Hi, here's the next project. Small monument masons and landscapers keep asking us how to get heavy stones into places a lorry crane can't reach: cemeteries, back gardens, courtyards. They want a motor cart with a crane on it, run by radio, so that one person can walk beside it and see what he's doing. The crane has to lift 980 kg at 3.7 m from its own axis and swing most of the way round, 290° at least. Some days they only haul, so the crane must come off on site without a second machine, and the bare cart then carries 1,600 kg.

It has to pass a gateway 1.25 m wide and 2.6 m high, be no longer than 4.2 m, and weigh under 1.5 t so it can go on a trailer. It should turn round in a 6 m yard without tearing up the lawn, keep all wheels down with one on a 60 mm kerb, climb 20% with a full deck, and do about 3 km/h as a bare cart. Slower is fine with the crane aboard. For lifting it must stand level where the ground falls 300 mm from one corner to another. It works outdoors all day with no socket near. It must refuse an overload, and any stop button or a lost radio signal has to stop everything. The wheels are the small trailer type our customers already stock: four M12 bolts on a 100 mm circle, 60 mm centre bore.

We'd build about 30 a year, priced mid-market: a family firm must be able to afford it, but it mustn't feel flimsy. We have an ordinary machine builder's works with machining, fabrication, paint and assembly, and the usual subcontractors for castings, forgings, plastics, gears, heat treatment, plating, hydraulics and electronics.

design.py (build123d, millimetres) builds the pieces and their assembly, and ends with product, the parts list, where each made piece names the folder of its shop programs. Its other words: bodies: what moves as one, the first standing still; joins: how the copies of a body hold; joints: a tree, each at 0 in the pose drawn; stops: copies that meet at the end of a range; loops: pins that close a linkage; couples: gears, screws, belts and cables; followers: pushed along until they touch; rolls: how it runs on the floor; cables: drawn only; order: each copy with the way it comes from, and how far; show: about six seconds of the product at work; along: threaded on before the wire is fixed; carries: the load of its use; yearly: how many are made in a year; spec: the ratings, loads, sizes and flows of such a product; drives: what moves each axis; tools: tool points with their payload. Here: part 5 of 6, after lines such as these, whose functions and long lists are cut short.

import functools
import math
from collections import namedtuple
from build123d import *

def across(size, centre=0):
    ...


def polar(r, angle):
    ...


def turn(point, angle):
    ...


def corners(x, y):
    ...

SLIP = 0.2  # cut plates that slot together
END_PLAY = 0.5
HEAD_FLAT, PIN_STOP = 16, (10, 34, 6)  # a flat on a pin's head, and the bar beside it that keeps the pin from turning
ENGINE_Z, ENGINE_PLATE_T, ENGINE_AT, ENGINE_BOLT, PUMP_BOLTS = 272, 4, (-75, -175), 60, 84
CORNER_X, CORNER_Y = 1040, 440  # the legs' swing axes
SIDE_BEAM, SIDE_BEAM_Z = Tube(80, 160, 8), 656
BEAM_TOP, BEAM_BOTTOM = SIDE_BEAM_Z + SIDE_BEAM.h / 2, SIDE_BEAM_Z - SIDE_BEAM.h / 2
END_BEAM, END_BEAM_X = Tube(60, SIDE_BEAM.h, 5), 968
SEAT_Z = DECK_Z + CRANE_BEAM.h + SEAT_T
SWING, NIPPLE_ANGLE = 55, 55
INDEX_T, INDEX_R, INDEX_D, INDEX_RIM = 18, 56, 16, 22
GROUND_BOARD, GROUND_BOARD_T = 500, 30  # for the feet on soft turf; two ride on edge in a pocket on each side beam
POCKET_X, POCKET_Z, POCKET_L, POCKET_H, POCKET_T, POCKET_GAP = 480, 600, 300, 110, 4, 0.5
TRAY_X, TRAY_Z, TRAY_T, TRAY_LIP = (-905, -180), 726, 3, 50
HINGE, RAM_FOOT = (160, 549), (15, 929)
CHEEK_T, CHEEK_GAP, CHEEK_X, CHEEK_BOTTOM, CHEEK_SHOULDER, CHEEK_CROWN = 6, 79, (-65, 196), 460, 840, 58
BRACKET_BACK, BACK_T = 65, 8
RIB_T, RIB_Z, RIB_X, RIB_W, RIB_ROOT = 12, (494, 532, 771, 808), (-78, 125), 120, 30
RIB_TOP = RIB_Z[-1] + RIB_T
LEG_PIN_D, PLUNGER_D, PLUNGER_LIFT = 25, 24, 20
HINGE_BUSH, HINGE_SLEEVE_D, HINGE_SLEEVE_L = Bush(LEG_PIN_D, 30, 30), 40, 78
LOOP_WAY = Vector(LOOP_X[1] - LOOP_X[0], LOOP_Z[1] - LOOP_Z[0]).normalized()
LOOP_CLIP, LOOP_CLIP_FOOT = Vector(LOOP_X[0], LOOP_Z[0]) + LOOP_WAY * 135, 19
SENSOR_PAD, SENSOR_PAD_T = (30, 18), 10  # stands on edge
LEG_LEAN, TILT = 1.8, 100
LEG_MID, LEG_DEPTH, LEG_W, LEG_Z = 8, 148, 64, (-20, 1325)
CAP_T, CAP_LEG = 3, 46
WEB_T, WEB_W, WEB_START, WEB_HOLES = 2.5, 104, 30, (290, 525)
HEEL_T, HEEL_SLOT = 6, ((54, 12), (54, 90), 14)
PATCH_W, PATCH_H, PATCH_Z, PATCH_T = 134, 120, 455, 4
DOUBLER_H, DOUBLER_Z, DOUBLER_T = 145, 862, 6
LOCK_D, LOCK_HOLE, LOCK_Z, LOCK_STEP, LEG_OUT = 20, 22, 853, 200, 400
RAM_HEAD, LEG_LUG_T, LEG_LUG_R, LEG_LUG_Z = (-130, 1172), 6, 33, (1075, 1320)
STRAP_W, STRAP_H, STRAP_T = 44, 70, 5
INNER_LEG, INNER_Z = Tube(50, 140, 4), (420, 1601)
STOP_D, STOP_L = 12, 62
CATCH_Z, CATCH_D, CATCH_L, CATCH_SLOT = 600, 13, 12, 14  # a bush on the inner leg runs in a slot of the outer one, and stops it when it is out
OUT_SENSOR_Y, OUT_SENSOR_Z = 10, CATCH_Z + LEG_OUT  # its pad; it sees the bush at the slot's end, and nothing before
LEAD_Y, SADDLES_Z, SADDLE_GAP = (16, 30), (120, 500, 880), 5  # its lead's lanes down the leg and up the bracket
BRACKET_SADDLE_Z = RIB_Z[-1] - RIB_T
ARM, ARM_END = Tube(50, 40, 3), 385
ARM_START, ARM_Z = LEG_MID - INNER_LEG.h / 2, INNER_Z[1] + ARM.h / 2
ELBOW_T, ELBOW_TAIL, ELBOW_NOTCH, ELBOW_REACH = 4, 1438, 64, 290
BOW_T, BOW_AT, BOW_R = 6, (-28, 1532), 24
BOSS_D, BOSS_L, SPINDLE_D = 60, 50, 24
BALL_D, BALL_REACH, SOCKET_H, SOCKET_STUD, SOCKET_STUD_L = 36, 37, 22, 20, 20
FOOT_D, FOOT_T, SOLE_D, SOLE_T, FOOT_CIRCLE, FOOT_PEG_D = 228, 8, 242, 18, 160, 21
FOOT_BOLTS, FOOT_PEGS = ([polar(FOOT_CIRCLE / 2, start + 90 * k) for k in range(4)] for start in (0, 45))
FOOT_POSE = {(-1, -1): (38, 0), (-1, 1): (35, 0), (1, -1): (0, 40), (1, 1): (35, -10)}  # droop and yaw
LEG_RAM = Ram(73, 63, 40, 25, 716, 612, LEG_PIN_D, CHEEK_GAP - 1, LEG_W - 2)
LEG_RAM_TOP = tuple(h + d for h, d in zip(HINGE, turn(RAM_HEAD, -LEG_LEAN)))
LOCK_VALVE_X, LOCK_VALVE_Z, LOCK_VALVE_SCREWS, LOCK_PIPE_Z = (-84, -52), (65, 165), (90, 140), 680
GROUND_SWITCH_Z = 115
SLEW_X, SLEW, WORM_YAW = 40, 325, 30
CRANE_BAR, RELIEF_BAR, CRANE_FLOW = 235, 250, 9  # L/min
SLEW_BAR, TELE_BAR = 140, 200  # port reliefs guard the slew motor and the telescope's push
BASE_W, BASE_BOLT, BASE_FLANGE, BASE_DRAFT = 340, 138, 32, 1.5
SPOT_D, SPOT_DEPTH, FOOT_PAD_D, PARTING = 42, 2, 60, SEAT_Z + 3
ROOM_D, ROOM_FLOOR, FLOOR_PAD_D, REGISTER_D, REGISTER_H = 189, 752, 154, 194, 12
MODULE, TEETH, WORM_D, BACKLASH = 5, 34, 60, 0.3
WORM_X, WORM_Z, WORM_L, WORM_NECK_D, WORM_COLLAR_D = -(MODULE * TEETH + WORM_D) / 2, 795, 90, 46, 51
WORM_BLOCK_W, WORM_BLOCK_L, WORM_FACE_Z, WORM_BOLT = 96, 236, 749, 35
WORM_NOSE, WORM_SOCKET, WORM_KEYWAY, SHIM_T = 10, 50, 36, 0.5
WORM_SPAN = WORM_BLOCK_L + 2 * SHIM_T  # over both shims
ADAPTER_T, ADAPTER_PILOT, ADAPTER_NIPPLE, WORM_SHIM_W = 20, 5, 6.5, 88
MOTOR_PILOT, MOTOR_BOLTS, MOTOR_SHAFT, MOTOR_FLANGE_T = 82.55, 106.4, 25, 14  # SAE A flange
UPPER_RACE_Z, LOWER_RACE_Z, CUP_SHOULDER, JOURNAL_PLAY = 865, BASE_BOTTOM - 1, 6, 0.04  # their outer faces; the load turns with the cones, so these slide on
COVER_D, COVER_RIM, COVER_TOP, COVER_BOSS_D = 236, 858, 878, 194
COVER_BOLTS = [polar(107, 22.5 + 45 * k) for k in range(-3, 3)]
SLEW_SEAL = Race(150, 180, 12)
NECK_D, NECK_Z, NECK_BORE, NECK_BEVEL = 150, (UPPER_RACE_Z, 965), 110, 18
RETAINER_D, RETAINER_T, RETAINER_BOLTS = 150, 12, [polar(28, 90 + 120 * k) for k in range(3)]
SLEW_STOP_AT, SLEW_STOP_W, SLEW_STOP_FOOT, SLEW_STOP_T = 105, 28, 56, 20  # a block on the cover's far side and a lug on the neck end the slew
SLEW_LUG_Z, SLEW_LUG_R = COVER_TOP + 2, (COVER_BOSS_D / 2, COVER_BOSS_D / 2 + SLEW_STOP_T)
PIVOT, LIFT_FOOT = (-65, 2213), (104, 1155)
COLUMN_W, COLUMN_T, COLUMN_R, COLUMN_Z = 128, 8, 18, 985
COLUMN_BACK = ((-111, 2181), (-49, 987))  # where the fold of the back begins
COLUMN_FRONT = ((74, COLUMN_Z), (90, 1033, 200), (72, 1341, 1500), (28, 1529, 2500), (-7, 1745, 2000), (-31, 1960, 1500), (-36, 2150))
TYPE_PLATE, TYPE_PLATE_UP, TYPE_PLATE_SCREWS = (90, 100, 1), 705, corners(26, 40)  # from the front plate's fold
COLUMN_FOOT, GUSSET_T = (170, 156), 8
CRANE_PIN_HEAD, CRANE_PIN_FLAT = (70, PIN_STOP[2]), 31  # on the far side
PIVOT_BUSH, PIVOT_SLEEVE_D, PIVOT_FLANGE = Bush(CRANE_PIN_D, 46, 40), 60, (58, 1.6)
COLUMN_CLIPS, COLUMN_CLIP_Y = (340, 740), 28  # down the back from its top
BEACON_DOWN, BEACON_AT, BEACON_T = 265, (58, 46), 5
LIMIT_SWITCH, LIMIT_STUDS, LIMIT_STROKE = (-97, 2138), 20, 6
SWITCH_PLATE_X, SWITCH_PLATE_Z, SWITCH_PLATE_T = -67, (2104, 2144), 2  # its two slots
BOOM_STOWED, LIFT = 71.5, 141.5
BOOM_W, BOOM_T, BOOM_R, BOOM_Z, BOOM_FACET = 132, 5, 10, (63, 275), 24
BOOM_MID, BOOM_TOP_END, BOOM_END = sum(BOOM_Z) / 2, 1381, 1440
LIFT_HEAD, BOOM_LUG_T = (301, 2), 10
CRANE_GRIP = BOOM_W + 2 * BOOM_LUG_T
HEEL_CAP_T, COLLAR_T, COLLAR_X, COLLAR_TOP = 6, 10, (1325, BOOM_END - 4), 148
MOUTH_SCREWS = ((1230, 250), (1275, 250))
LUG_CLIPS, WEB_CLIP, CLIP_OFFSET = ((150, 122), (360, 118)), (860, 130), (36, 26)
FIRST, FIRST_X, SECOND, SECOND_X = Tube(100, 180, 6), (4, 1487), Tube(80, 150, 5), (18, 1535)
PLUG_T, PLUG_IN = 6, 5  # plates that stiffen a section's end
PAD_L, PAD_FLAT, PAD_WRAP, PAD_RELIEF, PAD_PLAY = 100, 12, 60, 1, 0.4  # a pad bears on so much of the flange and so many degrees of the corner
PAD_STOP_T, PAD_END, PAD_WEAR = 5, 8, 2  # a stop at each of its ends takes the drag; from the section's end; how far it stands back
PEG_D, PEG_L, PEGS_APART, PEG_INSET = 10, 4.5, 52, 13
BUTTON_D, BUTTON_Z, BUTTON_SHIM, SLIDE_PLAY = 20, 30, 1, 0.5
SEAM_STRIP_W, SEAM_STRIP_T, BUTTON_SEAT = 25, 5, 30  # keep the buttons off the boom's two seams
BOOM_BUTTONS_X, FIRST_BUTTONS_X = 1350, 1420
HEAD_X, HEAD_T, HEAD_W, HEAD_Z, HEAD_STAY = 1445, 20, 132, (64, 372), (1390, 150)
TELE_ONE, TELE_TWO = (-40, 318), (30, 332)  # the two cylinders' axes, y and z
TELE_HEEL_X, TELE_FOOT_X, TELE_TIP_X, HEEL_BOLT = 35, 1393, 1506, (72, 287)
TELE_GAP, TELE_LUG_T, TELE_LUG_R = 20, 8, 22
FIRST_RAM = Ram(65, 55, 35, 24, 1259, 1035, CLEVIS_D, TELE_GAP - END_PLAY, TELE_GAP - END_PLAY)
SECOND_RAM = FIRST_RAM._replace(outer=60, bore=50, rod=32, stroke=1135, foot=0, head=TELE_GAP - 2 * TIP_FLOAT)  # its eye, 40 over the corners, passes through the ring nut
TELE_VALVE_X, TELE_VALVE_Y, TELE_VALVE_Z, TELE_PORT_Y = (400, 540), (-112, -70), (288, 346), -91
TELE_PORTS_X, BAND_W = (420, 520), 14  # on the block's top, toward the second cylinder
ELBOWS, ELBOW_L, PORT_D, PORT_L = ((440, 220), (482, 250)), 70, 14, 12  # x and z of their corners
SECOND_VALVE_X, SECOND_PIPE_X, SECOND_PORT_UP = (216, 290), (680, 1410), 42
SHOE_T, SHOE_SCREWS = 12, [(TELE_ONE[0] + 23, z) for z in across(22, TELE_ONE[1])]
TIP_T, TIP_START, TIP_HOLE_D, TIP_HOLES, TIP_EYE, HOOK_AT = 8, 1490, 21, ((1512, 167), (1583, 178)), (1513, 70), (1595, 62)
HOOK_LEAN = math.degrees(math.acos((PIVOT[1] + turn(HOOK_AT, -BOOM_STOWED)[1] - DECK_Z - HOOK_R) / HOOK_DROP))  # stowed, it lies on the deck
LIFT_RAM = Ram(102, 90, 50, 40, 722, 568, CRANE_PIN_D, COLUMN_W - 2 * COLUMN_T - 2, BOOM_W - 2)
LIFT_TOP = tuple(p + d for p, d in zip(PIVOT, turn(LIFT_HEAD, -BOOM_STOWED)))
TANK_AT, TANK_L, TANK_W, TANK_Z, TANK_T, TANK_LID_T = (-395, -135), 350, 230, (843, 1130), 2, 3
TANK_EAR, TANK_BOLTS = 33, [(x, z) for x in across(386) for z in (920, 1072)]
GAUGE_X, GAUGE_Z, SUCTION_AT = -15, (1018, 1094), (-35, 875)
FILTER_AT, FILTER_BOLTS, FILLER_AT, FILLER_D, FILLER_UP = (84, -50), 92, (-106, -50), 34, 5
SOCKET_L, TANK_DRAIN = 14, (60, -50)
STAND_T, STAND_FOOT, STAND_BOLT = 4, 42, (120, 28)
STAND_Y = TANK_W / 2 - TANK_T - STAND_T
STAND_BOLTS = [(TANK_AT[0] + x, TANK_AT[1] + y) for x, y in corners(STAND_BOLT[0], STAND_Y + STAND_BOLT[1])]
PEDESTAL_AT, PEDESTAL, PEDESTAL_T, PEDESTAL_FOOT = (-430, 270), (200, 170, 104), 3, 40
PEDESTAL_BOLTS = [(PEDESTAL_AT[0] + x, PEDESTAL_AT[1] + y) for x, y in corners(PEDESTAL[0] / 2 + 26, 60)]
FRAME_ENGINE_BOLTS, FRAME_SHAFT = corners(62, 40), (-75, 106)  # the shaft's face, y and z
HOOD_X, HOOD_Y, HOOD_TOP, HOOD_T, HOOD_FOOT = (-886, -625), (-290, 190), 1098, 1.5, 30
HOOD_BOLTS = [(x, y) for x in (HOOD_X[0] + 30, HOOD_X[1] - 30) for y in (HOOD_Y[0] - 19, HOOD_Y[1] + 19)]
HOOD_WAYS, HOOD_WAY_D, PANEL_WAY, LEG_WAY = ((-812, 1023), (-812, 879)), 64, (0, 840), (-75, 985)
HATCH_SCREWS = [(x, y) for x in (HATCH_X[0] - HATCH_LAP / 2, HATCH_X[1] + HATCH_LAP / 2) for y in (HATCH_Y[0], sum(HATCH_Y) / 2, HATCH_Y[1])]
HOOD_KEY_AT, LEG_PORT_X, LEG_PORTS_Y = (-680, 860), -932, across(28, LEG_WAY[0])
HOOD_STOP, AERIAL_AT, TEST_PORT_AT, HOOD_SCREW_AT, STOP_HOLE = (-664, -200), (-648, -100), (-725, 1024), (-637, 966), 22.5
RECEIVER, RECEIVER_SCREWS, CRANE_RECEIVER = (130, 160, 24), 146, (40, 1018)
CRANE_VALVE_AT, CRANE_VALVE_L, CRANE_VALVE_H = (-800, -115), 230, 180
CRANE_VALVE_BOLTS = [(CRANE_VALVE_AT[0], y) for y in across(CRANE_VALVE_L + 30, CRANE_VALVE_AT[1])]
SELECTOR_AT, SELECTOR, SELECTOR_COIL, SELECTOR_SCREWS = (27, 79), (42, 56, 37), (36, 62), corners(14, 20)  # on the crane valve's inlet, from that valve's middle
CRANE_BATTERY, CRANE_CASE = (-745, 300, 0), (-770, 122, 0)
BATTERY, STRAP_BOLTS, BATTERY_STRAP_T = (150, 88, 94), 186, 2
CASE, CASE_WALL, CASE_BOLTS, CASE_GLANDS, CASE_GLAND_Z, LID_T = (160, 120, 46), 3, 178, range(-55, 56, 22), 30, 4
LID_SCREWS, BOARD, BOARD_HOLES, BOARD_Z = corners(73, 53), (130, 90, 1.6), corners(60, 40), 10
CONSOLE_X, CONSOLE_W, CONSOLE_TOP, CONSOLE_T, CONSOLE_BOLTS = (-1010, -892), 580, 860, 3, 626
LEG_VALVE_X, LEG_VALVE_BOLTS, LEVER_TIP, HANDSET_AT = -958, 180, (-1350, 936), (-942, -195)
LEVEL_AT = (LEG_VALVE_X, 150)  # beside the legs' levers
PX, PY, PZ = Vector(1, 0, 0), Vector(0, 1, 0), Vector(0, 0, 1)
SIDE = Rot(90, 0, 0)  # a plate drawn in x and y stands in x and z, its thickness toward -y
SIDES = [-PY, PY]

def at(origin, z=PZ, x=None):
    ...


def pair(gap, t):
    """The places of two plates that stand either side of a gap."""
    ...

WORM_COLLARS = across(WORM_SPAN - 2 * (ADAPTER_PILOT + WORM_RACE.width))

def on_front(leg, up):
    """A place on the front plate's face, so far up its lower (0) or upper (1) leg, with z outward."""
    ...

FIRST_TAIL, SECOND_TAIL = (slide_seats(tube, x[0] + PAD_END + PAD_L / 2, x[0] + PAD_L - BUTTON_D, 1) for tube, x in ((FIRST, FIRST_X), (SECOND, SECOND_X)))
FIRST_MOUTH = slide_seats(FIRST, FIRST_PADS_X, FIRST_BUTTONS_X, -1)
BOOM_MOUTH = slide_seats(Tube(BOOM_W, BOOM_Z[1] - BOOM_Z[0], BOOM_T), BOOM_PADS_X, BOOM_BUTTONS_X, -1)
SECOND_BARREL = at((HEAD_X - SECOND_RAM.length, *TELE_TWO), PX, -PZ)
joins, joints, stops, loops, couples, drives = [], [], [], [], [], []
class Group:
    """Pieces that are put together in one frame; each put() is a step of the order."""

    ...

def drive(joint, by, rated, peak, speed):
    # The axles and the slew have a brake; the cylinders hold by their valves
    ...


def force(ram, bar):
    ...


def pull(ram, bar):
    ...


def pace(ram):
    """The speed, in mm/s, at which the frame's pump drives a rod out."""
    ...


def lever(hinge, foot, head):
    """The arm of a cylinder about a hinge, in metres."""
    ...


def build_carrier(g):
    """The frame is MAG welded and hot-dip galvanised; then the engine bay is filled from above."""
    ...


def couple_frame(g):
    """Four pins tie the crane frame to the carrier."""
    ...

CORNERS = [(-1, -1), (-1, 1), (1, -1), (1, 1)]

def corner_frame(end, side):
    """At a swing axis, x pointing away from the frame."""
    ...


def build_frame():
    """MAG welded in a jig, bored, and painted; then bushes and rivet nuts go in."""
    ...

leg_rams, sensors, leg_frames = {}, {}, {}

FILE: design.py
def build_leg(top, k, end, side, corner_plate, sector):
    """Three MAG weldments, zinc plated after welding: bracket, outer leg and inner leg."""
    corner, hand, near, inboard = corner_frame(end, side), end * side, -PY * end, -end * side
    leg_frame = corner * Pos(HINGE[0], 0, HINGE[1]) * Rot(0, LEG_LEAN, 0)
    bracket, leg, inner, foot = (f"{name} {k}" for name in ("bracket", "leg", "inner leg", "foot"))

    b = Group(bracket, bracket, corner)
    back = b.put("Bracket back", at((BRACKET_BACK, 0, 0), PX, PY))
    cheeks = b.put("Cheek", *pair(CHEEK_GAP, CHEEK_T), way=SIDES, weld=back)
    for piece, levels in (("Rib", RIB_Z[:-1]), ("Top rib", RIB_Z[-1:])):
        b.put(piece, *(Pos(0, 0, z) for z in levels), way=-PX, travel=220, weld=cheeks)
    for (x, z), flat in ((HINGE, PZ), (RAM_FOOT, -PZ)):
        b.pin_stop("Pin stop", Vector(x, 0, z) - near * (CHEEK_GAP / 2 + CHEEK_T), near, flat, HEAD_FLAT, [cheeks[end > 0]])
    b.put("Cable saddle", at((BRACKET_BACK + BACK_T, -inboard * LEAD_Y[1], BRACKET_SADDLE_Z), PX, PZ), travel=20, weld=back)
    clamp = at((LOOP_CLIP.X, -side * (CHEEK_GAP / 2 + CHEEK_T), LOOP_CLIP.Y), -PY * side, Vector(LOOP_WAY.X, 0, LOOP_WAY.Y) * side)
    b.put("Loop clamp", clamp)
    b.put("Button screw", clamp * Pos(0, LOOP_CLIP_FOOT, 3))

    o = Group(leg, leg, leg_frame)
    edges = across(LEG_DEPTH, LEG_MID)
    channels = o.put("Catch channel", Pos(edges[0], 0, 0))
    webs = o.put("Leg web", *pair(LEG_W - 2 * CAP_T - 2 * WEB_T, WEB_T), way=PX, weld=channels)
    channels += o.put("Leg channel", Pos(edges[1], 0, 0) * Rot(0, 0, 180), way=PX, weld=webs)
    stop = o.put("Leg stop", at((LEG_MID, 0, INNER_Z[0] - STOP_D / 2), PY), travel=80, weld=webs)
    heels = o.put("Heel plate", *pair(LEG_W, HEEL_T), way=SIDES, weld=channels)
    sleeve = o.put("Hinge sleeve", at((0, -HINGE_SLEEVE_L / 2, 0), PY), travel=100, weld=heels)
    for piece, t in (("Leg patch", PATCH_T), ("Lock doubler", DOUBLER_T)):
        o.put(piece, *pair(LEG_W, t), way=SIDES, weld=channels)
    yoke = o.put("Mouth yoke", at((edges[0], 0, LEG_Z[1]), -PX, -PY), travel=120, weld=channels[:1])
    lugs = o.put("Leg lug", *pair(LEG_W, LEG_LUG_T), way=SIDES, weld=channels + yoke)
    o.pin_stop("Pin stop", Vector(RAM_HEAD[0], 0, RAM_HEAD[1]) - near * (LEG_W / 2 + LEG_LUG_T), near, PX, HEAD_FLAT, [lugs[end > 0]])
    o.put("Mouth strap", at((edges[1], 0, LEG_Z[1] - STRAP_H / 2), PX, PY), travel=120, weld=channels[1:])
    pad = at((edges[0], inboard * OUT_SENSOR_Y, OUT_SENSOR_Z), PY * inboard, -PZ * inboard)
    o.put("Sensor pad", pad, way=-PX, weld=channels[:1])
    o.put("Cable saddle", *(at((edges[0], inboard * LEAD_Y[0], z), -PX, PZ) for z in SADDLES_Z), travel=20, weld=channels[:1])
    o.put("Hinge bush", *(at((0, y * (HINGE_SLEEVE_L / 2 - HINGE_BUSH.length), 0), PY * y) for y in (-1, 1)), travel=40, press=sleeve)
    sensors[end, side], leg_frames[end, side] = o.sensor(pad, OUT_SENSOR_Y - CATCH_D / 2), leg_frame

    ball = (ARM_END + BOSS_L + BALL_REACH, 0, ARM_Z)
    i = Group(inner, inner, leg_frame)
    tube = i.put("Inner leg", at((LEG_MID, 0, INNER_Z[0]), PX, PZ))
    arm = i.put("Foot arm", Pos((ARM_START + ARM_END) / 2, 0, ARM_Z), weld=tube)
    i.put("Elbow plate", *pair(INNER_LEG.w, ELBOW_T), way=SIDES, weld=tube + arm)
    i.put("Bow", Pos(ARM_START, BOW_T / 2, 0) * SIDE, way=-PX, weld=tube)
    i.put("Spindle boss", at((ARM_END, 0, ARM_Z), PX), weld=arm)
    catch_at = at((ARM_START, 0, CATCH_Z), -PX)
    i.rivet_nuts(8, INNER_LEG.wall, tube, catch_at)
    droop, yaw = FOOT_POSE[end, side]
    hung = Pos(*ball) * Rot(0, 0, yaw) * Rot(0, 90 + droop, 0)
    i.put("Foot spindle", at(ball, PX))
    i.put("Foot socket", hung, unit=True, body=foot)
    f = Group(foot, foot, leg_frame * hung * Pos(0, 0, SOCKET_H))
    f.put("Foot plate", Pos())
    f.put("Sole", Pos(0, 0, FOOT_T))
    f.put("Sunk screw m8x40", *(Pos(x, y, FOOT_T + SOLE_T) for x, y in FOOT_BOLTS))
    f.put("Lock nut", *(at((x, y, 0), -PZ) for x, y in FOOT_BOLTS), travel=30)
    i.fit(f, (hung * Pos(PZ)).position - hung.position, 40)
    i.put("Thin nut m20", hung * Pos(0, 0, SOCKET_H + FOOT_T), travel=30, body=foot)

    o.fit(i, PZ, LEG_Z[1] - INNER_Z[0] + 20)
    catch = o.put("Catch bush", catch_at, travel=20, body=inner)
    o.put("Cap screw m8x30", catch_at * Pos(0, 0, CATCH_L), travel=40, body=inner)

    g = Group(f"corner {k}", bracket, corner)
    g.steps = top.steps
    g.fit(b, PX, 200)
    g.pin("Swing pin", (0, 0, (RIB_Z[0] + RIB_TOP - END_PLAY) / 2), -PZ, RIB_TOP - RIB_Z[0])
    g.put("Plunger guide", Pos(-INDEX_R, 0, RIB_TOP), travel=95)
    index_pin = g.put("Index pin", Pos(-INDEX_R, 0, RIB_TOP), unit=True, body=f"index pin {k}")
    g.fit(o, PX, 200)
    hinge, ram_foot, ram_head = ((x, 0, z) for x, z in (HINGE, RAM_FOOT, LEG_RAM_TOP))
    g.pin("Bracket pin", hinge, near, CHEEK_GAP + 2 * CHEEK_T, flat=PZ)
    cylinder, spot = g.ram(f"leg ram {k}", "Leg", ram_foot, ram_head, PY, bracket, leg, LEG_RAM.stroke, -PX, 130)
    g.pin("Bracket pin", ram_foot, near, CHEEK_GAP + 2 * CHEEK_T, flat=-PZ)
    g.pin("Lug pin", ram_head, near, LEG_W + 2 * LEG_LUG_T, body=leg, flat=PX.rotate(Axis.Y, LEG_LEAN))
    g.put("Lock valve", spot, way=-PX, body=f"leg ram {k} barrel")
    g.put("Cap screw m6x40", *(spot * at((LOCK_VALVE_X[0], 0, z), -PX) for z in LOCK_VALVE_SCREWS), travel=50, body=f"leg ram {k} barrel")
    g.put("Ground switch", spot * at((LOCK_VALVE_X[0], 0, GROUND_SWITCH_Z), -PX), travel=20, body=f"leg ram {k} barrel")
    leg_rams[end, side] = corner * spot
    g.frame = leg_frame
    lock_at = near * (LEG_W / 2 + DOUBLER_T) + Vector(LEG_MID, 0, LOCK_Z)
    lock_pin = g.put("Lock pin", at(lock_at, near, PX), travel=110, body=f"lock pin {k}")

    b.joint(f"swing {k}", "hinge", "chassis", bracket, (0, 0, SIDE_BEAM_Z), PZ * hand, [0, SWING], holds_by=index_pin + [sector], after={f"index {k}": PLUNGER_LIFT})
    b.joint(f"index {k}", "slide", bracket, f"index pin {k}", (-INDEX_R, 0, RIB_TOP), PZ, [0, PLUNGER_LIFT])
    b.joint(f"tilt {k}", "hinge", bracket, leg, hinge, PY, [0, TILT])
    o.joint(f"lock {k}", "slide", leg, f"lock pin {k}", tuple(lock_at), near, [0, 100], comes_out=True)
    o.joint(f"extend {k}", "slide", leg, inner, (LEG_MID, 0, LEG_Z[1]), PZ, [0, LEG_OUT], holds_by=lock_pin + tube, after={f"lock {k}": 100})
    o.joint(f"ankle {k}", "ball", inner, foot, ball, PX, slack=True)
    stops.extend({"joint": f"swing {k}", "at": angle, "between": back + [corner_plate]} for angle in (0, SWING))
    stops.extend({"joint": f"extend {k}", "at": out, "between": two} for out, two in ((0, tube + stop), (LEG_OUT, catch + channels[:1])))
    level = tuple(h + d for h, d in zip(HINGE, turn(RAM_HEAD, -90)))
    arm_m = lever(HINGE, RAM_FOOT, level)
    drive(f"tilt {k}", cylinder, force(LEG_RAM, CRANE_BAR) * arm_m, force(LEG_RAM, RELIEF_BAR) * arm_m, math.degrees(pace(LEG_RAM) / 1000 / arm_m))


CRANE = Pos(SLEW_X, 0, 0)
WORM_FRAME = CRANE * Rot(0, 0, -WORM_YAW)
BOOM = CRANE * Pos(PIVOT[0], 0, PIVOT[1]) * Rot(0, BOOM_STOWED, 0)
SLEW_MOTOR_AT = WORM_FRAME * at((WORM_X, -WORM_SPAN / 2 - ADAPTER_T, WORM_Z), -PY, PX)
SLEW_BRAKE_AT = WORM_FRAME * at((WORM_X, WORM_SPAN / 2 + ADAPTER_T, WORM_Z), PY, -PX)
LIFT_WAY = Vector(LIFT_TOP[0] - LIFT_FOOT[0], 0, LIFT_TOP[1] - LIFT_FOOT[1]).normalized()
LIFT_BARREL = CRANE * at((LIFT_FOOT[0], 0, LIFT_FOOT[1]), LIFT_WAY, PY.cross(LIFT_WAY))
LUG_FLAT = Vector(1, 0, 2).normalized()  # on the boom, from a pin to its stop
BACK_WAY = (Vector(COLUMN_BACK[0][0], 0, COLUMN_BACK[0][1]) - Vector(COLUMN_BACK[1][0], 0, COLUMN_BACK[1][1])).normalized()
BACK = at((COLUMN_BACK[0][0], 0, COLUMN_BACK[0][1]), BACK_WAY, BACK_WAY.cross(PY)) * Pos(COLUMN_R + COLUMN_T, 0, 0)  # on the column's back, x outward


def build_column():
    """MAG welded on the turned spigot. That seam is preheated, welded through, tempered at 550 C and tested; the plates' feet are bevelled
    and welded through too. The pin holes are bored after welding."""
    g = Group("column", "column", CRANE)
    spigot = g.put("Spigot", Pos())
    foot = g.put("Column foot", Pos(0, 0, NECK_Z[1]), weld=spigot)
    for x, y in corners(*COLUMN_FOOT):
        g.put("Neck gusset", Rot(0, 0, math.degrees(math.atan2(y, x))) * Pos(0, GUSSET_T / 2, 0) * SIDE, way=Vector(x, y, 0).normalized(), weld=spigot + foot)
    lug = g.put("Slew lug", Rot(0, 0, SLEW_STOP_AT + 90) * Pos(0, 0, SLEW_LUG_Z), way=Vector(polar(1, SLEW_STOP_AT + 180)), weld=spigot)
    halves = g.put("Column far half", Pos(0, COLUMN_W / 2, 0) * SIDE, way=PZ, weld=foot)
    inside = Vector(COLUMN_BACK[1][0], 0, COLUMN_BACK[1][1]) + BACK_WAY.cross(PY) * COLUMN_R
    g.put("Column liner", at(inside + BACK_WAY * ((COLUMN_Z - inside.Z) / BACK_WAY.Z), PY.cross(BACK_WAY), PY), way=-PY, travel=90, weld=halves + foot)
    front = g.put("Column front", SIDE, way=-PY, weld=halves)
    cap = g.put("Head cap", BACK * at((0, 0, 0), PY, -PX), way=-PY, weld=halves)
    halves += g.put("Column near half", Pos(0, -COLUMN_W / 2, 0) * SIDE, way=-PY, travel=160, weld=halves + foot + front + cap)
    sleeve = g.put("Pivot sleeve", at((PIVOT[0], -COLUMN_W / 2, PIVOT[1]), PY, PZ), travel=150, weld=halves + front + cap)
    g.put("Lift boss", *(at((LIFT_FOOT[0], side * COLUMN_W / 2, LIFT_FOOT[1]), PY * side) for side in (1, -1)), seam=halves)
    g.pin_stop("Boss stop", (LIFT_FOOT[0], COLUMN_W / 2, LIFT_FOOT[1]), -PY, -PX, CRANE_PIN_FLAT, halves[:1])
    shelf = BACK * Pos(0, 0, -BEACON_DOWN) * Rot(180, 0, 0)
    g.put("Beacon bracket", shelf, way=-PX, weld=halves[:1])
    below, corner = (Vector(x, -COLUMN_W / 2, z) for x, z, *_ in COLUMN_FRONT[-2:])
    edge = (corner - below).normalized()
    pad = at(corner - edge * (SENSOR_PAD[0] / 2), PY, edge)
    g.put("Stowed pad", pad, way=PX, weld=halves[1:])
    g.put("Pivot bush", *(at((PIVOT[0], side * COLUMN_W / 2, PIVOT[1]), PY * side) for side in (1, -1)), press=sleeve)
    g.put("Grease nipple", Pos(PIVOT[0], 0, PIVOT[1] + PIVOT_SLEEVE_D / 2), travel=20)
    beacon = shelf * Pos(*BEACON_AT, 0) * Rot(180, 0, 0)
    g.put("Beacon base", beacon)
    g.put("Beacon lens", beacon, unit=True)
    g.put("Bolt m8x16", shelf * Pos(*BEACON_AT, BEACON_T), travel=30)
    side = Pos(0, -COLUMN_W / 2, 0) * SIDE
    s, switch = Group("limit switch", "column", CRANE), side * Pos(*LIMIT_SWITCH, SWITCH_PLATE_T)
    s.put("Switch stud", *(switch * Pos(0, y, -SWITCH_PLATE_T) for y in across(LIMIT_STUDS)), way=PY, travel=30, press=s.put("Switch plate", side))
    s.put("Limit switch", switch)
    plunger = switch * at((0, 21, 8), PY)
    s.put("Limit plunger", plunger, unit=True, body="limit plunger")
    s.put("Lock nut m4", *(switch * Pos(0, y, 16) for y in across(LIMIT_STUDS)), travel=20)
    g.fit(s, -PY, 60)
    g.put("Cap screw m4x12", *(side * Pos(SWITCH_PLATE_X, z, SWITCH_PLATE_T) for z in SWITCH_PLATE_Z))
    g.joint("limit", "slide", "column", "limit plunger", tuple(plunger.position), PZ, [-LIMIT_STROKE, 0])
    sensors["stowed"] = g.sensor(pad, (BOOM_W - COLUMN_W) / 2)
    plate = SIDE * on_front(1, TYPE_PLATE_UP)
    g.put("Type plate", plate)
    g.put("Cap screw m3x6", *(plate * Pos(x, y, TYPE_PLATE[2]) for x, y in TYPE_PLATE_SCREWS))
    clamps = [BACK * at((0, COLUMN_CLIP_Y, -run), PX, PZ) for run in COLUMN_CLIPS]
    g.put("Hose clamp", *clamps)
    g.put("Button screw", *(c * Pos(0, 0, 3) for c in clamps))
    return g, lug

def build_base(column, lug):
    """The worm gear, and the column in its two bearings. All run in the grease of one room, which the nipples on the worm's two adapters fill."""
    g = Group("slew base", "chassis", WORM_FRAME)
    base = g.put("Slew base", Pos())
    g.put("Thrust washer", Pos(0, 0, ROOM_FLOOR), travel=100)
    wheel = g.put("Worm wheel", Pos(0, 0, WORM_Z), travel=100, body="column")
    axis = at((WORM_X, 0, WORM_Z), -PY, PX)
    worm = g.put("Worm", axis, travel=260, body="worm", lead=math.pi * MODULE, at=g.point(WORM_X, 0, WORM_Z))
    flips = (Rot(180, 0, 0), Pos())
    for flip, z in zip(flips, WORM_COLLARS):
        g.put("Worm bearing cone", axis * Pos(0, 0, z) * flip, body="worm", press=worm)
        g.put("Worm bearing cup", axis * Pos(0, 0, z) * flip, unit=True, press=base)  # a light fit, which lets the shims set the preload
    for face in (axis * half_turn * Pos(0, 0, WORM_SPAN / 2) for half_turn in (Rot(0, 180, 0), Pos())):  # the brake's end, then the motor's
        g.put("Worm shim", face * Pos(0, 0, -SHIM_T))
        g.put("Motor adapter", face)
        g.put("Grease nipple", face * at((0, WORM_SHIM_W / 2 + 1, ADAPTER_NIPPLE), PY), travel=20)
        g.put("Cap screw m8x25", *(face * Pos(x, y, ADAPTER_T - 9) for x, y in corners(WORM_BOLT, WORM_BOLT)))
    c = Group("slew cover", "chassis", WORM_FRAME)
    cover = c.put("Slew cover", Pos())
    stop = c.put("Slew stop", Rot(0, 0, SLEW_STOP_AT + WORM_YAW) * at((SLEW_LUG_R[0], 0, 0), PX, PY), way=PZ, weld=cover)
    upper = at((0, 0, UPPER_RACE_Z), -PZ)
    c.put("Upper bearing cone", upper, way=PZ, body="column")
    c.put("Upper bearing cup", upper, unit=True, press=cover)
    c.put("Slew seal", Pos(0, 0, COVER_TOP - SLEW_SEAL.width), press=cover)
    g.fit(c, PZ, 40)
    g.put("Cap screw m10x35", *(Pos(x, y, COVER_RIM) for x, y in COVER_BOLTS))
    g.fit(column, PZ, 280)
    lower = Pos(0, 0, LOWER_RACE_Z) * Rot(0, 0, WORM_YAW)
    g.put("Lower bearing cone", lower, way=-PZ, body="column")
    g.put("Lower bearing cup", lower, unit=True, press=base)
    g.put("Slew shim", lower, way=-PZ, body="column")
    g.put("Slew retainer", lower * Pos(0, 0, -RETAINER_T), way=-PZ, body="column")
    g.put("Bolt m12x35", *(lower * at((x, y, -RETAINER_T), -PZ) for x, y in RETAINER_BOLTS), body="column")
    stops.extend({"joint": "slew", "at": angle, "between": lug + stop} for angle in across(SLEW))
    g.joint("slew", "hinge", "chassis", "column", (0, 0, WORM_Z), PZ, [-SLEW / 2, SLEW / 2], after={"lift": 90})
    g.joint("worm", "hinge", "chassis", "worm", (WORM_X, 0, WORM_Z), -PY)
    couples.append({"follows": "worm", "drive": "slew", "ratio": -TEETH, "between": worm + wheel})
    return g


def pad_stops(g, size, seats, into, mouth=False):
    """Welds a stop on at each end of both pads."""
    for k, pad in enumerate(seats[0]):
        ends = (Pos(x, 0, BOOM_MID) * pad for x in across(PAD_L + PAD_STOP_T + SLIP))
        g.put(f"{size} {'mouth ' * mouth}stop", *ends, way=PX if mouth else PZ, travel=PAD_L + 30 if mouth else 20, weld=[into[k % len(into)]])


def slides(g, size, flange, seats, into, wall=0, seat=None):
    """Presses pads and buttons into a section: outside it, or inside a wall of that thickness. flange is the button on the flange, and seat a plate under it."""
    pads, buttons = seats
    inward = lambda out, lift: {"path": [g.way(-out * lift), g.way(PX * 200)]} if wall else {}
    for k, pad in enumerate(pads):
        out = Plane(pad).z_dir
        g.put(f"{size} {'mouth ' * bool(wall)}pad", Pos(0, 0, BOOM_MID) * pad, way=-out if wall else out, travel=30, press=[into[k % len(into)]], **inward(out, 25))
    for k, ((point, out), kind) in enumerate(zip(buttons, (size, size, flange))):
        holder, deep = (seat, wall + SEAM_STRIP_T) if seat and kind == flange else ([into[k % len(into)]], wall)
        spot = at(point + PZ * BOOM_MID - out * deep, -out if wall else out, PX)
        g.put("Button shim", spot, travel=12, **inward(out, PEG_L + 3))
        g.put(f"{kind} button", spot * Pos(0, 0, BUTTON_SHIM), travel=12, press=holder, **inward(out, PEG_L + 3))


def build_boom():
    """Three MAG weldments, nested on polyamide pads, with the two cylinders on top."""
    g, mid = Group("boom", "boom", BOOM), Vector(0, 0, BOOM_MID)
    lugs = lambda y: [Pos(0, y, 0) * spot for spot in pair(TELE_GAP, TELE_LUG_T)]
    halves = g.put("Boom far half", Pos(0, BOOM_W / 2, 0) * SIDE)
    strip = g.put("Seam strip", Pos(0, 0, BOOM_Z[0] + BOOM_T), way=-PY, weld=halves)
    halves += g.put("Boom near half", Pos(0, -BOOM_W / 2, 0) * SIDE, way=-PY, weld=halves + strip)
    seat = g.put("Button seat", at((BOOM_BUTTONS_X, 0, BOOM_Z[1] - BOOM_T), -PZ, PX), way=PX, weld=halves)
    pad_stops(g, "Thick", BOOM_MOUTH, halves[::-1], mouth=True)
    g.put("Heel cap", at((-HEEL_CAP_T, 0, 0), PX, PY), way=-PX, weld=halves)
    far_lug = g.put("Boom lug", *pair(BOOM_W, BOOM_LUG_T), way=SIDES, seam=halves[::-1])[1:]
    for x, z in ((0, 0), LIFT_HEAD):
        g.pin_stop("Lug stop", (x, CRANE_GRIP / 2, z), -PY, LUG_FLAT, CRANE_PIN_FLAT, far_lug)
    g.put("Mouth collar", Pos(), way=-PZ, travel=110, weld=halves)
    g.put("Heel lug", *lugs(TELE_ONE[0]), way=PZ, weld=halves[1:])
    g.put("Guide track", Pos(0, 0, BOOM_Z[1]), weld=halves)
    slides(g, "Thick", "Seam", BOOM_MOUTH, halves[::-1], BOOM_T, seat)

    first = Group("first extension", "first extension", BOOM)
    tube = first.put("First extension", Pos(mid))
    first.put("First plug", at(mid + PX * (FIRST_X[0] + PLUG_IN), PX, PY), way=-PX, weld=tube)
    head = first.put("Extension head", at((HEAD_X, 0, 0), PX, PY), weld=tube)
    for piece, spot in zip(("Head cheek", "Head lug", "Head gusset"), (*lugs(TELE_ONE[0]), pair(FIRST.w, TELE_LUG_T)[1])):
        first.put(piece, spot, way=-PX, weld=head + tube)
    pad_stops(first, "Thick", FIRST_TAIL, tube)
    pad_stops(first, "Thin", FIRST_MOUTH, tube, mouth=True)
    slides(first, "Thick", "Seam", FIRST_TAIL, tube)
    slides(first, "Thin", "Flange", FIRST_MOUTH, tube, FIRST.wall)
    second = Group("second extension", "second extension", BOOM)
    tube = second.put("Second extension", Pos(mid))
    plugs = second.put("Second plug", *(at(mid + PX * x, way, PY) for x, way in ((SECOND_X[0] + PAD_END + (PAD_L + PLUG_T) / 2, -PX), (SECOND_X[1] - PLUG_T, PX))), weld=tube)
    second.put("Tip lug", lugs(TELE_TWO[0])[0], way=PZ, travel=80, weld=tube + plugs[1:])
    second.put("Tip cheek", *pair(SECOND.w, TIP_T), way=SIDES, weld=tube)
    pad_stops(second, "Thin", SECOND_TAIL, tube)
    slides(second, "Thin", "Flange", SECOND_TAIL, tube)

    # Fully out, the pads' middles are 285 and 218 apart, and the rated load puts 94 and 68 kN on the mouths: 21 and 17 MPa on their greased pads.
    # At a friction of 0.2 that asks 29 and 19 kN of pull and 45 and 36 kN of push, and presses a pad on its stop with at most 37 MPa
    grip = TELE_GAP + 2 * TELE_LUG_T
    cylinder = first.put("Second barrel", SECOND_BARREL, way=-PX, travel=100) + first.put("Second rod", SECOND_BARREL, unit=True, body="second extension")
    drive("second", cylinder, pull(SECOND_RAM, CRANE_BAR), force(SECOND_RAM, TELE_BAR), pace(SECOND_RAM))
    first.put("Ring nut", at((HEAD_X + HEAD_T, *TELE_TWO), PX), travel=80)
    first.fit(second, PX, FIRST_X[1] + 20)
    first.clevis("Clevis pin", (TELE_TIP_X, *TELE_TWO), -PY, grip, "second extension")
    g.fit(first, PX, BOOM_END + 20)
    g.put("Button screw", *(at((x, side * BOOM_W / 2, z), PY * side) for side in (-1, 1) for x, z in MOUTH_SCREWS))

    r = Group("first cylinder", "first ram barrel", BOOM)
    cylinder, _ = r.ram("first ram", "First", (TELE_FOOT_X, *TELE_ONE), (TELE_HEEL_X, *TELE_ONE), PY, "first extension", "boom", FIRST_RAM.stroke, PZ, 100)
    for piece, (x, _) in zip(("Short elbow", "Long elbow"), ELBOWS[::-1]):
        r.put(piece, Pos(x, TELE_PORT_Y, TELE_VALVE_Z[0]), way=-PZ, travel=20)
    g.fit(r, PZ, 150)
    shoe_x = TELE_FOOT_X - FIRST_RAM.length - SHOE_T
    g.put("Guide shoe", at((shoe_x, 0, 0), PX, PY), way=-PX, body=r.body, path=[g.way(-PX * 26), g.way(PZ * 100)])
    g.put("Cap screw m5x20", *(at((shoe_x, y, z), -PX) for y, z in SHOE_SCREWS), travel=25, body=r.body)
    drive("first", cylinder, pull(FIRST_RAM, CRANE_BAR), force(FIRST_RAM, TELE_BAR), pace(FIRST_RAM))
    for x, body in ((TELE_HEEL_X, "boom"), (TELE_FOOT_X, "first extension")):
        g.clevis("Clevis pin", (x, *TELE_ONE), PY, grip, body)
    g.put("Bolt m8x16", lugs(TELE_ONE[0])[0] * Pos(*HEEL_BOLT, TELE_LUG_T))
    hook = (HOOK_AT[0], 0, HOOK_AT[1])
    g.put("Hook", Pos(*hook) * Rot(0, -BOOM_STOWED - HOOK_LEAN, 0) * SIDE, way=PX, body="hook")
    g.clevis("Hook pin", hook, PY, SECOND.w + 2 * TIP_T, "second extension")
    clamps = [Pos(x, -CRANE_GRIP / 2, z) * SIDE for x, z in LUG_CLIPS] + [Pos(WEB_CLIP[0], -BOOM_W / 2, WEB_CLIP[1]) * SIDE]
    g.put("Hose clamp", *clamps)
    g.put("Button screw", *(c * Pos(0, 0, 3) for c in clamps[:-1]))
    g.put("Cap screw m5x8", clamps[-1] * Pos(0, 0, 3))
    g.joint("lift", "hinge", "column", "boom", (0, 0, 0), -PY, [0, LIFT])
    g.joint("first", "slide", "boom", "first extension", (BOOM_END, 0, BOOM_MID), PX, [0, FIRST_RAM.stroke], after={"lift": BOOM_STOWED})
    g.joint("second", "slide", "first extension", "second extension", (FIRST_X[1], 0, BOOM_MID), PX, [0, SECOND_RAM.stroke], after={"lift": BOOM_STOWED})
    g.joint("hook", "hinge", "second extension", "hook", hook, PY, slack=True)
    return g


def build_crane(top):
    top.fit(build_base(*build_column()), PZ, 150)
    g = Group("crane", "column", CRANE)
    g.steps = top.steps
    g.put("Bolt m20x55", *(Pos(x, y, SEAT_Z + BASE_FLANGE - SPOT_DEPTH) for x, y in corners(BASE_BOLT, BASE_BOLT)), body="chassis")
    g.frame = SLEW_MOTOR_AT
    by = g.put("Slew motor", Pos(), body="chassis") + g.put("Slew motor shaft", Pos(), unit=True, body="worm")
    g.put("Cap screw m12x30", *(Pos(x, 0, MOTOR_FLANGE_T) for x in across(MOTOR_BOLTS)), travel=40, body="chassis")
    drive("slew", by, 300 * TEETH * 0.4, 300 * TEETH * 0.4, 9)  # a steel worm on bronze passes on 40%
    g.frame = SLEW_BRAKE_AT
    g.put("Slew brake", Pos(), body="chassis")
    g.put("Slew brake shaft", Pos(), unit=True, body="worm")
    g.put("Cap screw m12x30", *(Pos(x, 0, MOTOR_FLANGE_T) for x in across(MOTOR_BOLTS)), travel=40, body="chassis")
    g.frame = CRANE

    def hollow_pin(place, body, flat):
        spot = at((place[0], (CRANE_GRIP + END_PLAY) / 2, place[1]), -PY, flat)
        pin = g.put("Crane pin", spot, way=PY, travel=CRANE_GRIP + 30, body=body)
        g.put("Crane circlip", spot * Pos(0, 0, CRANE_GRIP + END_PLAY + 0.05), travel=20, body=body, snap=pin)

    foot, head = ((x, 0, z) for x, z in (LIFT_FOOT, LIFT_TOP))
    cylinder, _ = g.ram("lift ram", "Lift", foot, head, PY, "column", "boom", LIFT_RAM.stroke, PX, 200)
    hollow_pin(LIFT_FOOT, "column", -PX)
    g.fit(build_boom(), Vector(1, 0, 1).normalized(), 400)
    for place in (PIVOT, LIFT_TOP):
        hollow_pin(place, "boom", LUG_FLAT.rotate(Axis.Y, BOOM_STOWED))
    arm_m = lever(PIVOT, LIFT_FOOT, tuple(p + d for p, d in zip(PIVOT, LIFT_HEAD)))
    drive("lift", cylinder, force(LIFT_RAM, CRANE_BAR) * arm_m, force(LIFT_RAM, RELIEF_BAR) * arm_m, math.degrees(pace(LIFT_RAM) / 1000 / arm_m))


def receiver(g, spot, t, wall):
    g.rivet_nuts(5, t, wall, *(spot * Pos(x, 0, 0) for x in across(RECEIVER_SCREWS)))
    g.put("Receiver", spot)
    g.put("Cap screw m5x16", *(spot * Pos(x, 0, 4) for x in across(RECEIVER_SCREWS)))


def pump(g, piece, spot):
    g.put(piece, spot, travel=110)
    g.put("Cap screw m8x25", *(spot * Pos(0, y, 10) for y in across(PUMP_BOLTS)), travel=110)


def stop_button(g, spot, t):
    g.put("Stop head", spot)
    g.put("Stop collar", spot, unit=True)
    g.put("Stop contacts", spot * Pos(0, 0, -t), way=-Vector(g.way(PZ, spot)), travel=30)


def panel_part(g, piece, spot, t):
    g.put(piece, spot)
    g.put("Panel nut", spot * at((0, 0, -t), -PZ), travel=35)


def standing(place, z):
    return Pos(*place[:2], z) * Rot(0, 0, place[2])


def battery(g, place, z, screw):
    spot = standing(place, z)
    g.put("Battery", spot, travel=360)
    g.put("Battery strap", spot, travel=360)
    g.put(screw, *(spot * Pos(x, 0, BATTERY_STRAP_T) for x in across(STRAP_BOLTS)))


def board_case(top, name, place, z, screw):
    g = Group(f"{name} board case", "chassis", standing(place, z))
    g.put("Board case", Pos())
    g.put("Driver board", Pos(0, 0, BOARD_Z))
    g.put("Cap screw m3x6", *(Pos(x, y, BOARD_Z + BOARD[2]) for x, y in BOARD_HOLES))
    g.put("Board case lid", Pos(0, 0, CASE[2]))
    g.put("Cap screw m4x12", *(Pos(x, y, CASE[2] + LID_T) for x, y in LID_SCREWS))
    top.fit(g, PZ, 360)
    top.put(screw, *(g.frame * Pos(x, 0, 4) for x in across(CASE_BOLTS)))


SELECTOR_FRAME = Pos(*CRANE_VALVE_AT, TRAY_Z) * Pos(*SELECTOR_AT, CRANE_VALVE_H)


def build_power_pack(g):
    battery(g, CRANE_BATTERY, TRAY_Z, "Cap screw m6x16")
    t = Group("tank", "chassis", Pos(*TANK_AT, 0))
    shell = t.put("Tank shell", Pos())
    drain = at((*TANK_DRAIN, TANK_Z[0] + TANK_T - SOCKET_L), -PZ)
    t.put("Filler neck", drain, weld=shell)
    front, back = pair(TANK_W - 2 * TANK_T, TANK_T)
    walls = shell + t.put("Tank front", front, weld=shell)
    t.put("Weld nut", *(front * at((GAUGE_X, z, 0), -PZ) for z in GAUGE_Z), weld=walls[1:])
    walls += t.put("Tank back", back, way=PY, weld=shell)
    t.put("Suction tail", at((SUCTION_AT[0], TANK_W / 2, SUCTION_AT[1]), PY), weld=walls[-1:])
    lid = t.put("Tank lid", Pos(0, 0, TANK_Z[1] - TANK_LID_T), weld=walls)
    t.put("Filler neck", Pos(*FILLER_AT, TANK_Z[1] + FILLER_UP), weld=lid)
    t.rivet_nuts(8, TANK_LID_T, lid, *(Pos(x, FILTER_AT[1], TANK_Z[1]) for x in across(FILTER_BOLTS, FILTER_AT[0])))
    t.put("Return filter", Pos(*FILTER_AT, TANK_Z[1]), travel=170)
    t.put("Bolt m8x25", *(Pos(x, FILTER_AT[1], TANK_Z[1] + 8) for x in across(FILTER_BOLTS, FILTER_AT[0])))
    t.put("Filler cap", Pos(*FILLER_AT, TANK_Z[1] + FILLER_UP))
    t.put("Drain plug", drain)
    t.put("Level gauge", front * Pos(GAUGE_X, 0, TANK_T))
    t.put("Gauge bolt", *(front * Pos(GAUGE_X, z, TANK_T + 14) for z in GAUGE_Z))
    stands = [t.frame * Rot(0, 0, angle) * Pos(0, -STAND_Y, 0) * SIDE for angle in (0, 180)]
    g.put("Tank stand", *stands, way=PZ, travel=200)
    g.put("Bolt m8x20", *(Pos(x, y, TRAY_Z + STAND_T) for x, y in STAND_BOLTS))
    g.fit(t, PZ, 300)
    g.put("Bolt m8x20", *(stand * Pos(x, z, STAND_T + TANK_T) for stand in stands for x, z in TANK_BOLTS), travel=30)
    g.put("Lock nut", *(stand * at((x, z, 0), -PZ, PY) for stand in stands for x, z in TANK_BOLTS), travel=20)

    e = Group("frame engine", "chassis", Pos(*PEDESTAL_AT, TRAY_Z + PEDESTAL[2]))
    e.put("Frame engine", Pos())
    for part in ("Frame engine cowl", "Fuel tank", "Frame muffler"):
        e.put(part, Pos(), unit=True)
    e.put("Pedestal", Pos(0, 0, -PEDESTAL[2]), way=-PZ)
    e.put("Bolt m8x16", *(at((x, y, -PEDESTAL_T), -PZ) for x, y in FRAME_ENGINE_BOLTS), travel=120)
    pump(e, "Frame pump", at((0, *FRAME_SHAFT), -PY, PZ))
    g.fit(e, PZ, 450)
    g.put("Bolt m8x20", *(Pos(x, y, TRAY_Z + PEDESTAL_T) for x, y in PEDESTAL_BOLTS), travel=30)

    g.put("Crane valve", Pos(*CRANE_VALVE_AT, TRAY_Z))
    g.put("Bolt m8x20", *(Pos(x, y, TRAY_Z + 6) for x, y in CRANE_VALVE_BOLTS))
    g.put("Selector valve", SELECTOR_FRAME)
    g.put("Cap screw m5x45", *(SELECTOR_FRAME * Pos(x, y, SELECTOR[2]) for x, y in SELECTOR_SCREWS))
    board_case(g, "crane", CRANE_CASE, TRAY_Z, "Cap screw m6x16")
    h = Group("hood", "chassis")
    hood = h.put("Hood", Pos())
    panel = h.put("Hood panel", at((HOOD_X[0], 0, 0), PX, PY), way=-PX, weld=hood)
    h.put("Hood front", at((HOOD_X[1] - HOOD_T, 0, 0), PX, PY), weld=hood)
    h.rivet_nuts(6, HOOD_T, hood, *(Pos(x, y, HOOD_TOP) for x, y in HATCH_SCREWS))
    screw = at((HOOD_SCREW_AT[0], HOOD_Y[0], HOOD_SCREW_AT[1]), -PY)
    h.rivet_nuts(6, HOOD_T, hood, screw)
    h.put("Button screw", screw)
    panel_part(h, "Key switch", at((HOOD_KEY_AT[0], HOOD_Y[0], HOOD_KEY_AT[1]), -PY, PX), HOOD_T)
    stop_button(h, Pos(*HOOD_STOP, HOOD_TOP), HOOD_T)
    h.put("Aerial", Pos(*AERIAL_AT, HOOD_TOP))
    h.put("Nut m6", at((*AERIAL_AT, HOOD_TOP - HOOD_T), -PZ))
    h.put("Test port", at((TEST_PORT_AT[0], HOOD_Y[0], TEST_PORT_AT[1]), -PY))
    h.put("Thin nut m12", at((TEST_PORT_AT[0], HOOD_Y[0] + HOOD_T, TEST_PORT_AT[1]), PY))
    h.put("Grommet", *(at((x, HOOD_Y[0], z), -PY) for x, z in HOOD_WAYS), *(at((HOOD_X[0], *way), -PX) for way in (PANEL_WAY, LEG_WAY)), at((HOOD_X[1], *PANEL_WAY), PX))
    receiver(h, at((HOOD_X[0], *CRANE_RECEIVER), -PX, -PY), HOOD_T, panel)
    g.fit(h, PZ, 450)
    g.put("Bolt m8x20", *(Pos(x, y, TRAY_Z + HOOD_T) for x, y in HOOD_BOLTS))
    g.put("Hatch", Pos(0, 0, HOOD_TOP))  # after the hoses and leads are on
    g.put("Cap screw m6x16", *(Pos(x, y, HOOD_TOP + HOOD_T) for x, y in HATCH_SCREWS))

    c = Group("console", "chassis")
    console = c.put("Console", Pos())
    c.put("Leg valve", Pos(LEG_VALVE_X, 0, CONSOLE_TOP - CONSOLE_T), way=-PX, travel=150)
    c.put("Bolt m8x16", *(Pos(LEG_VALVE_X, y, CONSOLE_TOP) for y in across(LEG_VALVE_BOLTS)))
    c.put("Spirit level", Pos(*LEVEL_AT, CONSOLE_TOP), travel=20)
    c.put("Nut m6", at((*LEVEL_AT, CONSOLE_TOP - CONSOLE_T), -PZ), travel=20)
    g.fit(c, -PX, 200)
    g.put("Bolt m8x20", *(Pos(-END_BEAM_X, y, BEAM_TOP + CONSOLE_T) for y in across(CONSOLE_BOLTS)))
    g.put("Handset", Pos(*HANDSET_AT, CONSOLE_TOP), rests=console)
    g.put("Handset stop", Pos(*HANDSET_AT, CONSOLE_TOP) * at((-20, 85, 28), PY), unit=True)


def stow_boards(g):
    """Two on edge in the pocket on each side."""
    inner, step = CORNER_Y + SIDE_BEAM.w / 2 + POCKET_GAP, GROUND_BOARD_T + POCKET_GAP
    spots = [Pos(POCKET_X, 0, POCKET_Z + POCKET_T) * spot for k in range(2) for spot in pair(2 * (inner + k * step), GROUND_BOARD_T)]
    g.put("Ground board", *spots, way=PZ, travel=POCKET_H + 20, rests=["Board pocket-1", "Board pocket-2"])


machine = Group("machine", "chassis")
build_carrier(machine)
crane_frame, corner_parts = build_frame()
machine.fit(crane_frame, PZ, 200)
couple_frame(machine)
build_crane(machine)
build_power_pack(machine)
for number, corner_signs in enumerate(CORNERS, 1):
    build_leg(machine, number, *corner_signs, *corner_parts[corner_signs])
stow_boards(machine)


# ---- Hoses and wiring
# Crane frame, 12 V from its battery (9 Ah, 15 A fuse; charged by the 10 A alternator; the starter has its own two leads):
#   a key switch feeds the driver board, and the board the receiver and all sensors; the coils alone take their supply through the stop loop,
#   in which the stop button and the receiver's two stop relays lie in series;
#   dump, selector, slew, lift and telescope coils (8 x 1.5 A, three on at once) by a nine-core cable; receiver (0.3 A) and slew encoder (0.05 A) by a four-core RS-485 cable;
#   beacon (0.25 A), limit switch, the boom's "stowed" sensor and the lift's pressure sensor by a seven-core cable in the crane's sleeve;
#   each leg's "spread", "ground" and "out" switches (0.03 A) by a five-core lead. Every switch has an input of its own, and a broken core reads as open.
#   Oil at up to 235 bar, 9 L/min: pump, the crane valve's relief and dump valve, selector, and from there either the hand valve of the four legs, or the three sections
#   for slew motor, lift cylinder and the telescope's valve block, whose sequence valves feed the second cylinder when the first is out, and the first when the second is in.
#   The counterbalance valve on the slew motor keeps the feed at 28 bar or more while it turns, and the shuttle valve before it opens the worm's spring brake at 20; at rest the slew section lets both lines drain to the tank, and the brake closes.
#   Legs mode: selector and dump coil are on, and the crane has no oil. It needs no leg switch, but the boom stowed, the slew at 0 and no load on the lift cylinder.
#   Crane mode: the selector is at rest, and the legs' levers are dead. It begins only with every leg pinned spread and every foot on the ground, and is kept,
#   also over a stop or a restart, until the boom is stowed again. One foot may lift, as the far one does at full load.
#   The pressure sensor limits the moment: to the rated one with every inner leg out and the carrier's answer on the link, else to half of it.
#   At that limit, or when a second foot goes light, only lifting and extending are cut; retracting, slewing back and slow lowering stay free.
#   If the electrics fail, the hand levers under the hatch set the load down.
# Carrier, 12 V from a like battery and alternator through its own key switch:
#   dump, speed, drive and steering coils (8 x 1.5 A) by a nine-core cable, supplied through the receiver's two stop relays, both stop buttons and the four cord switches in series;
#   receiver by a four-core cable. Oil at up to 130 bar, 15 L/min: pump, manifold, two axle motors, two steering cylinders. The bypass returns what isn't used
#   10 bar above the load, and the shuttle valve opens both spring brakes with the drive's pressure. Downhill the counterbalance valve holds the motors to the pump's flow.
#   When a wheel strikes a kerb, a shock valve on the steering cylinder's port lets the axle give way, and a suction valve fills the cylinder's other side.
# The link cable puts the second contact of every stop button and cord switch into the other machine's stop loop, so each of them stops both machines.
#   It also carries the bus, by which the crane's board frees the wheel drive only with the boom stowed and all four feet off the ground, and then only the low speed,
#   because the legs stand out before the cords. Parted, each half of the plug takes its bridging cap.
# The handset's stop button, or half a second without its signal, drops the stop relays, whatever board and transistors do.
# Without current the dump valves open, and lock valves, worm and spring brakes hold.
# A sleeve with its hoses and leads is drawn as one cable, and the axle motors' leak lines aren't drawn
HOSE, SLEEVE, LEAD = "black rubber", "#1c1c1e fabric", "black plastic"
cables = []


def lay(d, finish, *runs, bend=4):
    """A hose or cable by its corners, rounded to so many diameters; each run is a body and the corners that it carries."""
    spots = [(body, Vector(p)) for body, *points in runs for p in points]
    spans = [b[1] - a[1] for a, b in zip(spots, spots[1:])]
    backs = [0, *(bend * d * math.tan(math.radians(a.get_angle(b)) / 2) for a, b in zip(spans, spans[1:])), 0]
    room = [min(1, span.length / (a + b or 1)) for span, a, b in zip(spans, backs, backs[1:])]
    through = [(*spots[0], spans[0])]
    for (body, p), a, b, back, fits in zip(spots[1:], spans, spans[1:], backs[1:], map(min, room, room[1:])):
        come, go, back = a.normalized(), b.normalized(), back * fits
        half = math.radians(come.get_angle(go)) / 2
        crown = [(body, p + (go - come).normalized() * (back * math.tan(half / 2)), come + go)] * (half > math.pi / 6)
        through += [(body, p - come * back, come), *crown, (body, p + go * back, go)]
    through.append((*spots[-1], spans[-1]))
    through = through[:1] + [a for a, b in zip(through[1:], through[2:]) if min((a[1] - through[0][1]).length, (b[1] - a[1]).length) > d / 5] + through[-1:]
    cables.append({"d": d, "finish": finish, "through": [[body, [round(v, 1) for v in p], [round(v, 3) for v in way.normalized()]] for body, p, way in through]})


def on(frame, *points):
    return [(frame * Pos(*p)).position for p in points]


def plumb_crane():
    x, top, end = CRANE_VALVE_AT[0], TRAY_Z + CRANE_VALVE_H, CRANE_VALVE_AT[1] - CRANE_VALVE_L / 2
    (way_x, upper), (_, lower) = HOOD_WAYS
    back_y, boom_y = -COLUMN_CLIP_Y - CLIP_OFFSET[0], -CRANE_GRIP / 2 - CLIP_OFFSET[1]
    column = on(CRANE * BACK, (CLIP_OFFSET[1], -back_y, -930), (CLIP_OFFSET[1], -back_y, -230))
    loop_end = (790, boom_y - 6, 296)
    lay(36, SLEEVE, ("chassis", (way_x, -115, top), (way_x, -115, upper), (way_x, -410, upper), (-620, -385, 790), (-20, -365, 775), (310, -300, 770), (310, 335, 775),
                     (-165, 335, 790), (-165, 90, 900), (-160, 90, 1130), (-430, 100, 1185), (-430, -160, 1205)),
        ("column", *column, (-132, -90, 2080), (-138, -104, 2250)), ("boom", (58, -104, 2250), *on(BOOM, (LUG_CLIPS[1][0], boom_y, 82), (1110, boom_y + 12, 100), (1110, boom_y, 325))),
        ("first extension", *on(BOOM, (900, boom_y - 6, 318), loop_end)), bend=3.1)
    inlets = [(SECOND_VALVE_X[1], -1), (SECOND_PIPE_X[0], 1)]
    for port, (inlet, way) in zip(TELE_PORTS_X, inlets):
        level = TELE_TWO[1] + SECOND_PORT_UP
        lay(10, HOSE, ("first ram barrel", *on(BOOM, (port, TELE_PORT_Y, TELE_VALVE_Z[1] + 14), (port, TELE_PORT_Y, 412))),
            ("first extension", *on(BOOM, (inlet - way * 85, 10, 408), (inlet - way * 35, TELE_TWO[0], level), (inlet, TELE_TWO[0], level))), bend=3.2)
    for (dy, dz), (elbow_x, elbow_z) in zip(((6, -8), (-6, 8)), ELBOWS):
        lay(11, HOSE, ("first extension", *on(BOOM, Vector(loop_end) + (0, dy, dz), (680, boom_y + dy, elbow_z + 14), (610, TELE_PORT_Y, elbow_z))),
            ("first ram barrel", *on(BOOM, (elbow_x + ELBOW_L, TELE_PORT_Y, elbow_z))), bend=8)
        lay(11, HOSE, ("column", *on(CRANE * BACK, (CLIP_OFFSET[1], -back_y + dy, -800), (CLIP_OFFSET[1], -back_y + dy, -900)), (-95, 30, 1240 + dz), (-45, 90, 1240 + dz)),
            ("lift ram barrel", *on(LIFT_BARREL, (58, 100, 95 + 2 * dz), (58, 45, 95 + 2 * dz))))
    motor = on(SLEW_MOTOR_AT, (0, 92, 62), (0, 205, 62))
    lay(8, HOSE, ("chassis", *on(SLEW_MOTOR_AT, (-25, 36, 62), (-67, 36, 62)), *on(SLEW_BRAKE_AT, (67, 36, 55), (30, 36, 55))))
    lay(28, SLEEVE, ("chassis", (way_x - 6, end, lower - 6), (way_x - 6, -385, lower - 6), (-660, -345, 765), (-330, -335, 760), (-150, -330, 790), (-150, -300, 1000), *reversed(motor)), bend=3.1)
    filter_x, filter_y = TANK_AT[0] + FILTER_AT[0], TANK_AT[1] + FILTER_AT[1] - 79
    lay(16, HOSE, ("chassis", (way_x + 12, end, lower + 11), (way_x + 12, -345, lower + 11), (-650, -315, 795), (filter_x + 20, -305, 795), (filter_x, filter_y - 6, 930), (filter_x, filter_y, TANK_Z[1] - 48)))
    pump_x, pump_y, pump_z = PEDESTAL_AT[0], PEDESTAL_AT[1] + FRAME_SHAFT[0], TRAY_Z + PEDESTAL[2] + FRAME_SHAFT[1]
    tail = TANK_AT[1] + TANK_W / 2 + 10
    lay(24, HOSE, ("chassis", (pump_x, tail, SUCTION_AT[1]), (pump_x, tail + 30, SUCTION_AT[1]), (pump_x, pump_y - 100, pump_z), (pump_x, pump_y - 70, pump_z)), bend=3.2)
    lay(16, HOSE, ("chassis", (pump_x - 31, pump_y - 40, pump_z), (-555, pump_y - 40, pump_z), (-555, 5, 852), (-670, 5, 852), (-715, -14, 852), (x + 50, -14, 852)))
    (back, feed), level = LEG_PORTS_Y, LEG_WAY[1]
    selector, = on(SELECTOR_FRAME, (0, 0, SELECTOR[2]))
    for y, *start in ((back, (x - 32, back, top), (x - 32, back, level)), (feed, selector, (selector.X, selector.Y, level), (x - 60, feed, level))):
        lay(13, HOSE, ("chassis", *start, (LEG_PORT_X, y, level), (LEG_PORT_X, y, CONSOLE_TOP - CONSOLE_T)), bend=3.2)
    lay(6, HOSE, ("chassis", (x + 30, -200, top), (x + 30, -200, TEST_PORT_AT[1]), (TEST_PORT_AT[0], -240, TEST_PORT_AT[1]), (TEST_PORT_AT[0], HOOD_Y[0] + 10, TEST_PORT_AT[1])))
